**Background**

Country people, anglers and cooks want a folding pocket knife with a large blade for food, cord and wood and a small one for fine work. Many live where an everyday knife may not lock open and its blade may not exceed 76 mm. They keep a knife for decades and expect to sand and polish its handle as it wears.

We are a cutlery works with presses, machining, heat treatment, grinding, joinery, moulding and polishing. Regular suppliers bring us metal stock, timber, plastics, castings, fasteners, springs and plating.

**Goals**

- Cutting edge at least 55 mm on the large blade and 35 mm on the small one.
- Either blade opens by thumbnail with a pull of no more than 25 N.
- Each blade stays open or shut by itself and folds without a release. On the way shut it pauses, so that the fingers can move clear.
- Closed, both points lie below the handle's rim, and shutting a blade does not dull its edge.
- The owner can sharpen the whole edge on an ordinary flat stone.

**Constraints**

- Volume: 20,000 a year.
- Closed size, with everything that stands out: at most 110 mm long, 26 mm across and 14 mm thick.
- Mass: at most 100 g.
- Load: a 100 N cut at the middle of the large edge, with no lasting change.
- Duty: ten openings a day for ten years.
- Environment: pocket sweat, rain, food acids and hand washing. The owner may oil it now and then.
- Metals and joints that may touch food are lead-free.
- Works cost: at most €16, for a shop price near €60.

---

## What the hand and the law ask

A lock is ruled out, so friction or a spring must hold each blade, and a firm stop must take the cut. The 100 N cut acts about 52 mm from the pivot. A stop close to the pivot has a lever of only about 6 mm, so it sees 100 × 52 / 6.1 = 850 N, and so does the pivot. That is the main load case. The second is the spring's own force as a blade passes a corner of its tang: four times in each opening and closing, or up to 146,000 times in ten years.

## Two blades in 14 mm

| Choice | Option | Result |
|---|---|---|
| Hold | Friction joint | 0.2 Nm needs about 220 N of clamping (friction 0.15, two faces, 3 mm radius). Slight wear loses it, and there is no pause. Rejected |
| Hold | Backspring on a cam-shaped tang | Holds open, half open and shut. Chosen |
| Layout | A blade at each end | Even at 110 mm long the pivots are 93 mm apart. Blades of 83 and 59 mm from pivot to point overlap by 49 mm, so two wells are still needed, plus a second pair of bolsters. Rejected |
| Layout | Both at one end, one wide spring | Saves a 0.8 mm liner, but opening one blade lifts the spring off the other. Rejected |
| Layout | Both at one end, a spring each | 12.6 mm thick. Chosen |
| Covers | Moulded plastic | Cheap at 40,000 a year, but sands and polishes poorly. Rejected |
| Covers | Wood, with metal bolsters at the pivot | Can be refinished. Chosen |
| Blade steel | Powder steel | Longer edge life, but dearer to buy and grind. The €16 rules it out |
| Blade steel | 420 stainless strip | Blanks well, resists food acids, sharpens easily. Chosen |

The stack is cover 2.8, liner 0.8, spring 2.3, liner 0.8, spring 2.3, liner 0.8 and cover 2.8 mm. The centre liner stops one blade from dragging the other. The springs also space the liners. The tangs are 2.26 mm thick, which leaves 0.04 mm of side play.

## A tang that is also a cam

Three flats stand about 4.2 mm from the pivot, for closed, half open and open. The finger of the spring lies at the same height open and shut, and the middle flat gives the pause at 90 degrees. Between them lie R1 corners. The first one passed in opening reaches 5.53 mm from the pivot and lifts the finger by 1.33 mm; the second reaches 5.34 mm and lifts it by 1.14 mm.

Each blade turns 175 degrees. Open, its shoulder butts on the spring's end. The open flat is cut so that the spring would turn the blade 2 degrees further, which keeps it on the stop. The spring's end is ground 2 degrees off square to meet the shoulder flat.

Closed, the spring touches only the heel and a kick 17 mm beyond the pivot. There the finger's lever from its middle pin is 28 mm, against 48 mm at the heel, so it is much stiffer and stops the blade before the edge arrives. Both edges clear the springs by more than 2 mm. A notch beside the kick lets a stone run the full edge.

## Spring force and stress

The middle pin is the fulcrum and the rear pin holds the tail. The relaxed finger stands 0.6 mm inside its fitted place. I estimate its stiffness at 120 N/mm at the heel. With about 0.1 mm lost to pin play, it presses with 60 N closed. The first corner bears 3.2 mm nearer the middle pin, where the finger is about a fifth stiffer, and raises the force to about 270 N.

With its back ground flush, the finger deepens from about 4.5 mm where its working face ends to 7.3 mm at the middle pin, to even out the stress:

- End of the working face: 270 × 19.4 / 7.5 mm³ = 700 MPa.
- Middle pin, less its hole: 270 × 44.7 / 15.9 mm³ = 760 MPa, in compression at the back. At the hole's rim I estimate about 1,000 MPa.

At 45 to 50 HRC, 420 yields at roughly 1,300 MPa. That covers a single passage; fatigue, above all at the hole's rim, is still to be worked out. One spring shape serves both wells, which saves a set of tools.

## Nail pull

About 15 degrees from closed, and with no preload lost to pin play, the finger presses with some 170 N on a 2.3 mm lever, or 0.39 Nm. Friction of 0.15 adds 0.16 Nm. The main nick is 55 mm from the pivot and the pen's 46 mm, so the pulls are 10 and 12 N. Both nicks face the same side. The pen blade's spine stays high enough to carry its nick above the rim, then drops to the point and leaves the main nick open.

## Pins that do not lean on wood

The pivot is 3 mm, with conical heads flush in the bolsters. The spring pins are 2 mm. Their 2.4 mm heads pass through the wood and bear on the liners, so metal alone clamps the stack. Four short rivets hold the scales where the blades sweep, and end flush inside the liners.

## Materials and processes at 20,000 a year

This volume pays for blanking dies and heading tools.

| Piece (per knife) | Material | Process and what it asks |
|---|---|---|
| Main blade, pen blade (1 each) | Stainless 420, 55 HRC | Blank, ream, mill nick and cam, harden, grind, polish. Rounded cam corners; edge ground after hardening |
| Backspring (2) | Stainless 420, 45–50 HRC | Blank, ream, harden and temper, grind, polish. Smooth taper without notches |
| Outer liners (2), centre liner (1) | Brass C260, hard-rolled | Pierce and blank, ream, tumble. Outer ones countersunk, with a land left |
| Bolsters (2, mirrored) | Nickel silver | Blank and pierce, face, ream, round, polish. One thickness, flat underside |
| Scales (2, mirrored) | Rosewood | Rout from slab, drill, sand, oil. Grain lengthwise |
| Pivot pin (1), spring pins (2), rivets (4) | Nickel silver | Head from wire, set the second head in place. All pointed; through pins also ground |

Only strip, wire, wood, solder and oil are bought. The solder is tin-silver and the nickel silver is ordered lead-free.

## Building from the lower side up

1. Solder each bolster to its outer liner before wood is near, then butt the scale against it and rivet.
2. Put the pivot pin and rear spring pin through the lower side.
3. Add the pen blade and its spring, the centre liner, then the main blade and its spring.
4. Lay on the upper side, press the springs in and drive the pointed middle pin.
5. Spin the pivot head over shims that set the side play. Upset the spring pins until their heads just fill the wood.
6. Grind heads and spring backs flush, sand the rim as one, polish, sharpen and oil.

## Check against the brief

| Target | Verdict |
|---|---|
| Edges 55 and 35 mm; blade under 76 mm | Met: edges about 63 and 39 mm; main blade reaches 74.5 mm beyond the handle |
| Pull at most 25 N | Met by estimate: 10 and 12 N oiled, up to 15 N with poor oil. Dry, nicks at 39.6 and 30.3 mm from the pivot would take up to 26 and 34 N, so they stand at 55 and 46 mm. This gives 26 × 39.6 / 55 = 18.7 N and 34 × 30.3 / 46 = 22.4 N, still to be tested on dry blades |
| Stays put, folds without release, pauses | Met: 60 N × 3.2 mm = 0.19 Nm of hold; pause at 90 degrees |
| Points below rim | Met: 1.7 and 2.4 mm as drawn, about 1.3 and 2.1 mm once the bent finger holds the blades slightly open |
| Shutting does not dull the edge | To be tested |
| Sharpens on a flat stone | Met: notch at the heel |
| 110 × 26 × 14 mm | Met: 100 × about 23.3 × 12.6 mm |
| 100 g | Met: about 87 g, of which brass is 30 g |
| 100 N cut | Met by estimate, proof test to follow. Pivot shear 62 MPa; spring pin shear at most 135 MPa; liner bearing at most 266 MPa, against a yield near 400 |
| Ten years' duty | Not shown: needs a fatigue sum for springs and liners over 146,000 passages, then a test |
| Sweat, rain, washing | To be tested; brass tarnishes and the wood needs oil |
| Lead-free | Met by material orders |
| €16 | Not costed. Served by 420 strip, one spring shape, headed pins and no screws |

Weak spots that stay open:

- The hold is light, and a push on the spine folds the blade, which can cut fingers. The buyer must be asked whether 0.19 Nm is enough; if not, the preload must rise, and with it the nail pull and the stress in springs and liners.
- A squeeze of about 90 N near the closed main blade's tip may bring its edge onto the spring. The edge needs more room there, or the finger more stiffness at the kick.
- Only 1.5 mm of brass stands behind the middle pin hole. I estimate 390 MPa there as a blade passes its corner, so the liners must be hard-rolled. Even then they yield near 400 MPa, which is too close for a load that keeps returning: before release, the pin must move inward or the liners grow thicker.
- An upset spring pin head is rounded at its root and bears on less liner than a ready-made one. The clamping force that it can hold has yet to be worked out.

design.py (build123d, millimetres) builds the pieces and their assembly, and ends with product, the parts list, where each made piece names the folder of its shop programs. Its other words: bodies: what moves as one, the first standing still; joins: how the copies of a body hold; joints: a tree, each at 0 in the pose drawn; holds_by: the pair that keeps a setting, or hand, or load; stops: copies that meet at the end of a range; followers: pushed along until they touch; order: each copy with the way it comes from, and how far; show: about six seconds of the product at work; set: formed after fitting; flexes: a piece that bends as the hinge; yearly: how many are made in a year; spec: the ratings, loads, sizes and flows of such a product; turn: leaves its place by turning.

FILE: design.py
"""Two-blade slip joint pocket knife, closed and lying on its side. x runs from the bolster's nose; the back is -y."""

from math import asin, cos, degrees, radians, sqrt, tan

from build123d import *


# Handle
LENGTH = 100
NOSE_R, TAIL_R, SIDE_R = 7, 7.5, 1250
BOLSTER_L = 17.2
COVER_T = 2.8  # bolsters and scales
RIM_LAND, RIM_R, BLEND_R = 1.5, 2, 0.6  # their rim rises upright, curves in, and blends into the flat face
LINER_T = 0.8
SPRING_T = 2.3
SIDE_T = COVER_T + LINER_T
STACK_T = 2 * (SIDE_T + SPRING_T) + LINER_T

# Pins, all with flush heads. The through pins are ground, as the play that they go in with comes off the springs' preload.
PIVOT = Vector(BOLSTER_L / 2, 1)
PIVOT_D, PIVOT_PLAY = 3, 0.04
PIVOT_HEAD_D, PIVOT_HEAD_ANGLE = 4.4, 60
MIDDLE_PIN, REAR_PIN = Vector(53.3, -5.5), Vector(91.7, 0)
PIN_D, PIN_PLAY = 2, 0.03
RIVETS = [Vector(24.5, 0), Vector(76, 0)]
RIVET_D, RIVET_HEAD_ANGLE = 1.6, 90
HEAD_D = 2.4

# Tang, from the pivot, with the blade closed
SIDE_PLAY = 0.04  # of each tang and spring finger between its liners
BLADE_T = SPRING_T - SIDE_PLAY
SWING, OVERDRIVE = 175, 2  # the spring would turn the blade this much further, so it holds it on its stop
TANG, TANG_R = 4.2, 1  # height of the cam closed, half open and open, and its corners
SHOULDER_X, SHOULDER_H, SHOULDER_R = 4.1, 7.9, 0.5  # square to the open face, so one wheel grinds both
KICK_X, KICK_R = 17, 1.2  # far out, where the spring is stiff enough to stop a squeezed blade
FOOT, HOLLOW = 0.8, 0.4  # closed, the spring touches only heel and kick
OPEN_LEAN = 180 - SWING - OVERDRIVE
OPEN_FACE = TANG - (TANG - TANG_R) * tan(radians(OVERDRIVE))

# Blades, from the pivot. Spines and edges start straight and go on in tangent arcs to the listed points.
SPINE_SLOPE = 7
MAIN_SPINE_L, MAIN_SPINE = 40, [(60, 14), (75, 12.6)]
PEN_SPINE_L, PEN_SPINE = 8, [(40, 10.5)]  # high enough to carry its nick above the rim
NOTCH_R = 1.2  # sharpening notch, which keeps the stone off the kick
EDGE_START = Vector(KICK_X + KICK_R + NOTCH_R, -1.3)
MAIN_EDGE, PEN_EDGE = [(83, 4.8)], [(42, 0.7), (59, 4.5)]
GRIND_ANGLE, GRIND_H, RUN_OUT = 4.8, 16, 6  # the flat grind runs out past spine and point
EDGE_ANGLE, EDGE_W, EDGE_STOCK = 18, 0.5, 0.1  # a side, its width, and what sharpening takes off
MAIN_NICK, PEN_NICK = ((53.5, 12.8), 3), ((45.1, 9.1), -9)  # crown and slope of each nail nick, far out for a light pull
NICK_R, NICK_DEPTH, NICK_RAMP = 10, 1, 20  # depth from the unground face

# Backspring
PRELOAD = 0.6  # drawn relaxed, the finger lies this far into the tang's heel; the pins' play takes up to 0.14
LIFT = (TANG - TANG_R) * (sqrt(2) - 1)  # of the finger, on a corner of the tang
FINGER_SET = degrees(asin(PRELOAD / (MIDDLE_PIN.X - PIVOT.X + TANG - TANG_R)))
FINGER_FLEX = FINGER_SET + degrees(asin(LIFT / (MIDDLE_PIN.X - PIVOT.X)))
WALK_END, FINGER_END = 28, 48  # where the face for the tang ends, and where the side play ends
SPRING_INSIDE = [(MIDDLE_PIN.X, -0.5), (78, -3.6), (90, 2.5), (94.5, 2.5), (96, 9)]
SPRING_RADII = [15, 30, 12, 4, 2.5]  # at the corners of that line
SPRING_TIP_R = 0.6  # clears the root of the shoulder
MOUTH_D = 2.3  # of the holes, on the side where the pins come in


def handle_outline():
    """Round nose and tail, joined by two long tangent arcs."""
    span, to_nose, to_tail = LENGTH - NOSE_R - TAIL_R, SIDE_R - NOSE_R, SIDE_R - TAIL_R
    widest = (span**2 + to_nose**2 - to_tail**2) / (2 * span)
    swell, taper = degrees(asin(widest / to_nose)), degrees(asin((span - widest) / to_tail))
    with BuildSketch() as outline:
        with BuildLine():
            nose = CenterArc((NOSE_R, 0), NOSE_R, 90 + swell, 180 - 2 * swell)
            back = JernArc(nose @ 1, nose % 1, SIDE_R, swell + taper)
            JernArc(back @ 1, back % 1, TAIL_R, 180 - 2 * taper)
            mirror(back, about=Plane.XZ)
        make_face()
    return outline.sketch


def cover():
    """Bolster and scale share one face and one rim."""
    with BuildPart() as part:
        extrude(handle_outline(), RIM_LAND + RIM_R)
        fillet(part.edges().group_by(Axis.Z)[-1], RIM_R)
        split(bisect_by=Plane.XY.offset(COVER_T), keep=Keep.BOTTOM)
        fillet(part.edges().group_by(Axis.Z)[-1], BLEND_R)
    return part.part


def make_upper_bolster():
    with BuildPart() as bolster:
        add(cover())
        split(bisect_by=Plane.YZ.offset(BOLSTER_L), keep=Keep.BOTTOM)
        with Locations(Plane.XY.offset(COVER_T)), Locations(PIVOT):
            CounterSinkHole(PIVOT_D / 2, PIVOT_HEAD_D / 2, counter_sink_angle=PIVOT_HEAD_ANGLE)
    return bolster.part


def make_lower_bolster():
    return make_upper_bolster().mirror(Plane.XZ)


def make_upper_scale():
    with BuildPart() as wood:
        add(cover())
        split(bisect_by=Plane.YZ.offset(BOLSTER_L), keep=Keep.TOP)
        with Locations(Plane.XY.offset(COVER_T)):
            with Locations(MIDDLE_PIN, REAR_PIN):
                Hole(HEAD_D / 2)
            with Locations(RIVETS):
                CounterSinkHole(RIVET_D / 2, HEAD_D / 2, counter_sink_angle=RIVET_HEAD_ANGLE)
    return wood.part


def make_lower_scale():
    return make_upper_scale().mirror(Plane.XZ)


def make_centre_liner():
    with BuildPart() as liner:
        extrude(handle_outline(), LINER_T)
        with Locations(PIVOT):
            Hole(PIVOT_D / 2)
        with Locations(MIDDLE_PIN, REAR_PIN):
            Hole(PIN_D / 2)
    return liner.part


def make_lower_liner():
    with BuildPart() as liner:
        add(make_centre_liner())
        with Locations(Plane.XY.offset(LINER_T)), Locations(RIVETS):
            CounterSinkHole(RIVET_D / 2, HEAD_D / 2, counter_sink_angle=RIVET_HEAD_ANGLE)  # toward the blade
    return liner.part


def make_upper_liner():
    return make_lower_liner().mirror(Plane.XZ)


def finger_corners():
    """Bent out by the preload, the finger's end lies flat on the open shoulder, and its face level under heel and kick."""
    lean = radians(OVERDRIVE)
    end = [PIVOT - (SHOULDER_X / cos(lean) + depth * tan(lean), depth) for depth in (2 * NOSE_R, TANG)]
    fitted = [*end, Vector(WALK_END, PIVOT.Y - TANG)]
    return [MIDDLE_PIN + (corner - MIDDLE_PIN).rotate(Axis.Z, -FINGER_SET) for corner in fitted]


def make_backspring():
    """Deepest at the middle pin, for an even stress, with a head that closes the end of the well."""
    past_back, tip, walk_end = finger_corners()
    with BuildPart() as spring:
        with BuildSketch() as outline:
            with BuildLine():
                inside = FilletPolyline(tip, walk_end, *SPRING_INSIDE, radius=SPRING_RADII)
                Polyline(inside @ 1, (LENGTH + TAIL_R, 0), (LENGTH, -2 * TAIL_R), past_back, tip)
            make_face()
            add(handle_outline(), mode=Mode.INTERSECT)
            fillet(outline.vertices().sort_by_distance(tip)[0], SPRING_TIP_R)
        extrude(amount=SPRING_T)
        with Locations((0, 0, 0), (0, 0, SPRING_T)):
            Box(FINGER_END, LENGTH, SIDE_PLAY, align=(Align.MIN, Align.CENTER, Align.CENTER), mode=Mode.SUBTRACT)
        with Locations(MIDDLE_PIN, REAR_PIN), Locations(Rot(X=180)):
            CounterSinkHole(PIN_D / 2, MOUTH_D / 2, counter_sink_angle=90)
    return spring.part


def fair_line(start, straight_to, *arcs_to, run_out=0):
    """A straight line that goes on in tangent arcs."""
    with BuildLine() as line:
        last = Line(start, straight_to)
        for end in arcs_to:
            last = TangentArc(last @ 1, end, tangent=last % 1)
        if run_out:
            Line(last @ 1, last @ 1 + last % 1 * run_out)
    return line.wire()


def blade_outline(spine_l, spine, edge):
    """Tang, kick, notch, edge, spine and shoulder."""
    root, shoulder = (Vector(SHOULDER_X, y).rotate(Axis.Z, OPEN_LEAN) for y in (OPEN_FACE, SHOULDER_H))
    corner = (-TANG, root.Y - (root.X + TANG) * tan(radians(OPEN_LEAN)))
    heel = (TANG_R - TANG + FOOT, -TANG)
    with BuildSketch() as outline:
        with BuildLine():
            FilletPolyline(root, corner, (-TANG, -TANG), heel, radius=TANG_R)
            hollow = SagittaArc(heel, (KICK_X - FOOT, -TANG), HOLLOW)
            foot = Line(hollow @ 1, (KICK_X, -TANG))
            kick = JernArc(foot @ 1, foot % 1, KICK_R, 90)
            Polyline(kick @ 1, EDGE_START - (NOTCH_R, 0), EDGE_START)
            add(fair_line(EDGE_START, *edge))
            add(fair_line(shoulder, shoulder + Vector(spine_l, 0).rotate(Axis.Z, SPINE_SLOPE), *spine, edge[-1]))
            Line(shoulder, root)
        make_face()
        fillet(outline.vertices().sort_by_distance(root)[0], SHOULDER_R)
        with Locations(EDGE_START):
            Circle(NOTCH_R, mode=Mode.SUBTRACT)
    return outline.sketch


def bevels(edge):
    """What the wheel takes off both sides: the flat grind and the cutting edge."""
    path = fair_line(EDGE_START, *edge, run_out=RUN_OUT)
    behind_edge = Vector(EDGE_STOCK + EDGE_W, EDGE_W * tan(radians(EDGE_ANGLE)))
    past_spine = behind_edge + Vector(GRIND_H, 0).rotate(Axis.Z, GRIND_ANGLE)
    with BuildPart() as ground:
        with BuildSketch(Plane(EDGE_START, x_dir=(path % 0).rotate(Axis.Z, 90), z_dir=path % 0)):
            with BuildLine():
                Polyline((EDGE_STOCK, 0), behind_edge, past_spine, (-EDGE_W, BLADE_T), (-EDGE_W, 0))
                mirror(about=Plane.XZ)
            make_face()
        sweep(path=path)
    return ground.part


def nick_plane(crown, slope):
    """The ramp of a nail nick in the blade's underside, from its deepest point; y runs toward the edge."""
    return Plane(Pos(*crown, NICK_DEPTH - BLADE_T / 2) * Rot(Z=slope) * Rot(X=180 + NICK_RAMP))


def blade(spine_l, spine, edge, nick):
    with BuildPart() as part:
        extrude(blade_outline(spine_l, spine, edge), BLADE_T / 2, both=True)
        Hole(PIVOT_D / 2)
        with BuildSketch(nick_plane(*nick)):
            Circle(NICK_R, align=(Align.CENTER, Align.MIN))
        extrude(amount=BLADE_T, mode=Mode.SUBTRACT)
        add(bevels(edge), mode=Mode.SUBTRACT)
    return part.part


def make_main_blade():
    return blade(MAIN_SPINE_L, MAIN_SPINE, MAIN_EDGE, MAIN_NICK)


def make_pen_blade():
    return blade(PEN_SPINE_L, PEN_SPINE, PEN_EDGE, PEN_NICK)


def countersunk_head(d, head_d, angle):
    return [(0, 0), (head_d / 2, 0), (d / 2, (head_d - d) / 2 / tan(radians(angle / 2)))]


def long_head(d):
    """It fills its hole in the scale and bears on the liner, so the stack is clamped by metal alone."""
    head_r = (d + HEAD_D - PIN_D) / 2
    return [(0, 0), (head_r, 0), (head_r, COVER_T), (d / 2, COVER_T)]


def revolved(profile):
    with BuildPart() as part:
        with BuildSketch(Plane.XZ):
            Polygon(*profile, align=None)
        revolve(axis=Axis.Z)
    return part.part


def pin(head, length):
    """As set and ground flush: the same head at each end."""
    return revolved(head + [(r, length - z) for r, z in reversed(head)])


def make_pivot_pin():
    return pin(countersunk_head(PIVOT_D - PIVOT_PLAY, PIVOT_HEAD_D, PIVOT_HEAD_ANGLE), STACK_T)


def make_spring_pin():
    """Upset in a press, it has swollen to fill its holes."""
    return pin(long_head(PIN_D), STACK_T)


def make_scale_rivet():
    return pin(countersunk_head(RIVET_D, HEAD_D, RIVET_HEAD_ANGLE), SIDE_T)


LOWER_WELL, UPPER_WELL = SIDE_T, STACK_T - SIDE_T - SPRING_T
PEN_AT, MAIN_AT = (PIVOT + (0, 0, z + SPRING_T / 2) for z in (LOWER_WELL, UPPER_WELL))

if __name__ == "__main__":
    backspring, spring_pin, rivet = make_backspring(), make_spring_pin(), make_scale_rivet()
    over = (180, 0, 0)
    assembly = Compound(children=[
        Location((0, 0, COVER_T)) * make_lower_liner(),  # Lower liner-1
        Location((0, 0, COVER_T), over) * make_lower_bolster(),  # Lower bolster-1
        Location((0, 0, COVER_T), over) * make_lower_scale(),  # Lower scale-1
        Location(PEN_AT) * make_pen_blade(),  # Pen blade-1
        Location((0, 0, LOWER_WELL)) * backspring,  # Backspring-1
        Location((0, 0, LOWER_WELL + SPRING_T)) * make_centre_liner(),  # Centre liner-1
        Location(MAIN_AT) * make_main_blade(),  # Main blade-1
        Location((0, 0, UPPER_WELL)) * backspring,  # Backspring-2
        Location((0, 0, STACK_T - COVER_T), over) * make_upper_liner(),  # Upper liner-1
        Location((0, 0, STACK_T - COVER_T)) * make_upper_bolster(),  # Upper bolster-1
        Location((0, 0, STACK_T - COVER_T)) * make_upper_scale(),  # Upper scale-1
        *[Location(at) * rivet for at in RIVETS],  # Scale rivet
        *[Location(at + (0, 0, STACK_T), over) * rivet for at in RIVETS],  # Scale rivet
        Location(PIVOT) * make_pivot_pin(),  # Pivot pin-1
        Location(MIDDLE_PIN) * spring_pin,  # Spring pin-1
        Location(REAR_PIN) * spring_pin,  # Spring pin-2
    ])

UP, DOWN = [0, 0, 1], [0, 0, -1]
SWUNG_IN = {"at": REAR_PIN, "axis": UP, "angle": 10}
STEEL = {"material": "stainless steel 420", "finish": "polished stainless steel"}
BRASS = {"material": "brass C260", "finish": "brass"}  # hard-rolled strip
NICKEL_SILVER = {"material": "nickel silver", "finish": "polished nickel silver"}  # half-hard strip and wire
ROSEWOOD = {"material": "rosewood", "finish": "rosewood"}
BLADES = [("main", "Main blade-1", "Backspring-2", MAIN_AT), ("pen", "Pen blade-1", "Backspring-1", PEN_AT)]

product = {
    "name": "Two-blade slip joint pocket knife",
    "yearly": 20000,
    "pieces": {
        "Main blade": {"folder": "main_blade", **STEEL},
        "Pen blade": {"folder": "pen_blade", **STEEL},
        "Backspring": {"folder": "backspring", **STEEL},
        "Lower liner": {"folder": "lower_liner", **BRASS},
        "Centre liner": {"folder": "centre_liner", **BRASS},
        "Upper liner": {"folder": "upper_liner", **BRASS},
        "Lower bolster": {"folder": "lower_bolster", **NICKEL_SILVER},
        "Upper bolster": {"folder": "upper_bolster", **NICKEL_SILVER},
        "Lower scale": {"folder": "lower_scale", **ROSEWOOD},
        "Upper scale": {"folder": "upper_scale", **ROSEWOOD},
        "Pivot pin": {"folder": "pivot_pin", "set": True, **NICKEL_SILVER},
        "Spring pin": {"folder": "spring_pin", "set": True, **NICKEL_SILVER},
        "Scale rivet": {"folder": "scale_rivet", "set": True, **NICKEL_SILVER},
    },
    "bodies": {"handle": [], "main": ["Main blade-1"], "main spring": ["Backspring-2"],
               "pen": ["Pen blade-1"], "pen spring": ["Backspring-1"]},
    "joins": [
        *[[f"{side} bolster-1", f"{side} liner-1", "solder"] for side in ("Lower", "Upper")],  # tin-silver, whole face
        # Pins and rivets come with one head and a pointed tail, from which the other head is set.
        ["Pivot pin-1", "Upper bolster-1", "stake"],  # spun over shims, which set the side play and are then pulled
        *[[f"Spring pin-{n}", "Upper liner-1", "stake"] for n in (1, 2)],  # upset until the head just fills the wood
        *[[f"Scale rivet-{n}", "Lower liner-1", "stake"] for n in (1, 2)],
        *[[f"Scale rivet-{n}", "Upper liner-1", "stake"] for n in (3, 4)],
    ],
    "joints": [
        *[{"name": name, "type": "hinge", "on": "handle", "moves": name, "at": at, "axis": UP, "range": [0, SWING],
           "holds_by": [spring, copy]} for name, copy, spring, at in BLADES],
        *[{"name": f"{name} spring", "type": "hinge", "on": "handle", "moves": f"{name} spring", "flexes": spring,
           "at": MIDDLE_PIN + (0, 0, at.Z), "axis": UP, "range": [0, FINGER_FLEX]}
          for name, _, spring, at in BLADES],
    ],
    # A finger gives 120 N/mm at the heel: 60 N closed, and 270 N and 760 MPa on a corner. With a friction of 0.15,
    # the main nick takes a pull of 10 N and the pen's 12 N, and a blade snaps shut from 30 degrees.
    "followers": [{"joint": f"{name} spring", "between": [spring, copy], "toward": -1} for name, copy, spring, _ in BLADES],
    # Open, the shoulder butts on the spring's end. Closed, the kick lands on the finger, which yields 1.6 degrees to a
    # well-oiled snap and 1.5 to a grip of 100 N on the spine's crest; the main edge has room for 2.3, the pen's for 3.3.
    "stops": [{"joint": name, "at": end, "between": [copy, spring]} for name, copy, spring, _ in BLADES for end in (0, SWING)],
    "order": [
        # Each side is soldered and riveted on a jig, whose stainless pins stand in the three through holes.
        {"put": ["Lower liner-1"]},
        {"put": ["Lower bolster-1"], "from": DOWN, "travel": 15},
        {"put": ["Lower scale-1"], "from": DOWN, "travel": 15},
        {"put": ["Scale rivet-1", "Scale rivet-2"], "from": DOWN, "travel": 30},
        {"group": "upper side", "steps": [
            {"put": ["Upper liner-1"]},
            {"put": ["Upper bolster-1"], "from": UP, "travel": 15},
            {"put": ["Upper scale-1"], "from": UP, "travel": 15},
            {"put": ["Scale rivet-3", "Scale rivet-4"], "from": UP, "travel": 30},
        ]},
        {"put": ["Pivot pin-1", "Spring pin-2"], "from": DOWN, "travel": 40},
        {"put": ["Pen blade-1"], "from": UP, "travel": 20},
        {"put": ["Backspring-1"], "from": UP, "travel": 15, "turn": SWUNG_IN},
        {"put": ["Centre liner-1"], "from": UP, "travel": 35},
        {"put": ["Main blade-1"], "from": UP, "travel": 50},
        {"put": ["Backspring-2"], "from": UP, "travel": 45, "turn": SWUNG_IN},
        {"put": ["@upper side"], "from": UP, "travel": 65},
        {"put": ["Spring pin-1"], "from": DOWN, "travel": 40},  # springs pressed in; its point draws their holes into line
        # The three pins are set only now. Their heads, and the fingers' backs, which the preload has pushed out, are then
        # belt-ground flush, the rim is sanded and polished as one all round, and the joints are oiled
    ],
    "show": [
        {"move": {"main": 90}, "seconds": 0.9},
        {"move": {"main": SWING}, "seconds": 0.9},
        {"move": {"pen": 90}, "seconds": 0.9},
        {"move": {"pen": SWING}, "seconds": 0.9},
        {"move": {"pen": 0}, "seconds": 1.2},
        {"move": {"main": 0}, "seconds": 1.2},
    ],
    # A cut of 100 N at the middle of the open main edge, as its reactions on stop and pivot
    "spec": {"size": [LENGTH, None, STACK_T], "grams": 87, "loads": [
        {"on": "Backspring-2", "newtons": 850, "way": [1, 0, 0], "at": [finger_corners()[1].X, MIDDLE_PIN.Y, MAIN_AT.Z]},
        {"on": "Pivot pin-1", "newtons": 850, "way": [-1, 0, 0], "at": MAIN_AT},
    ]},
}
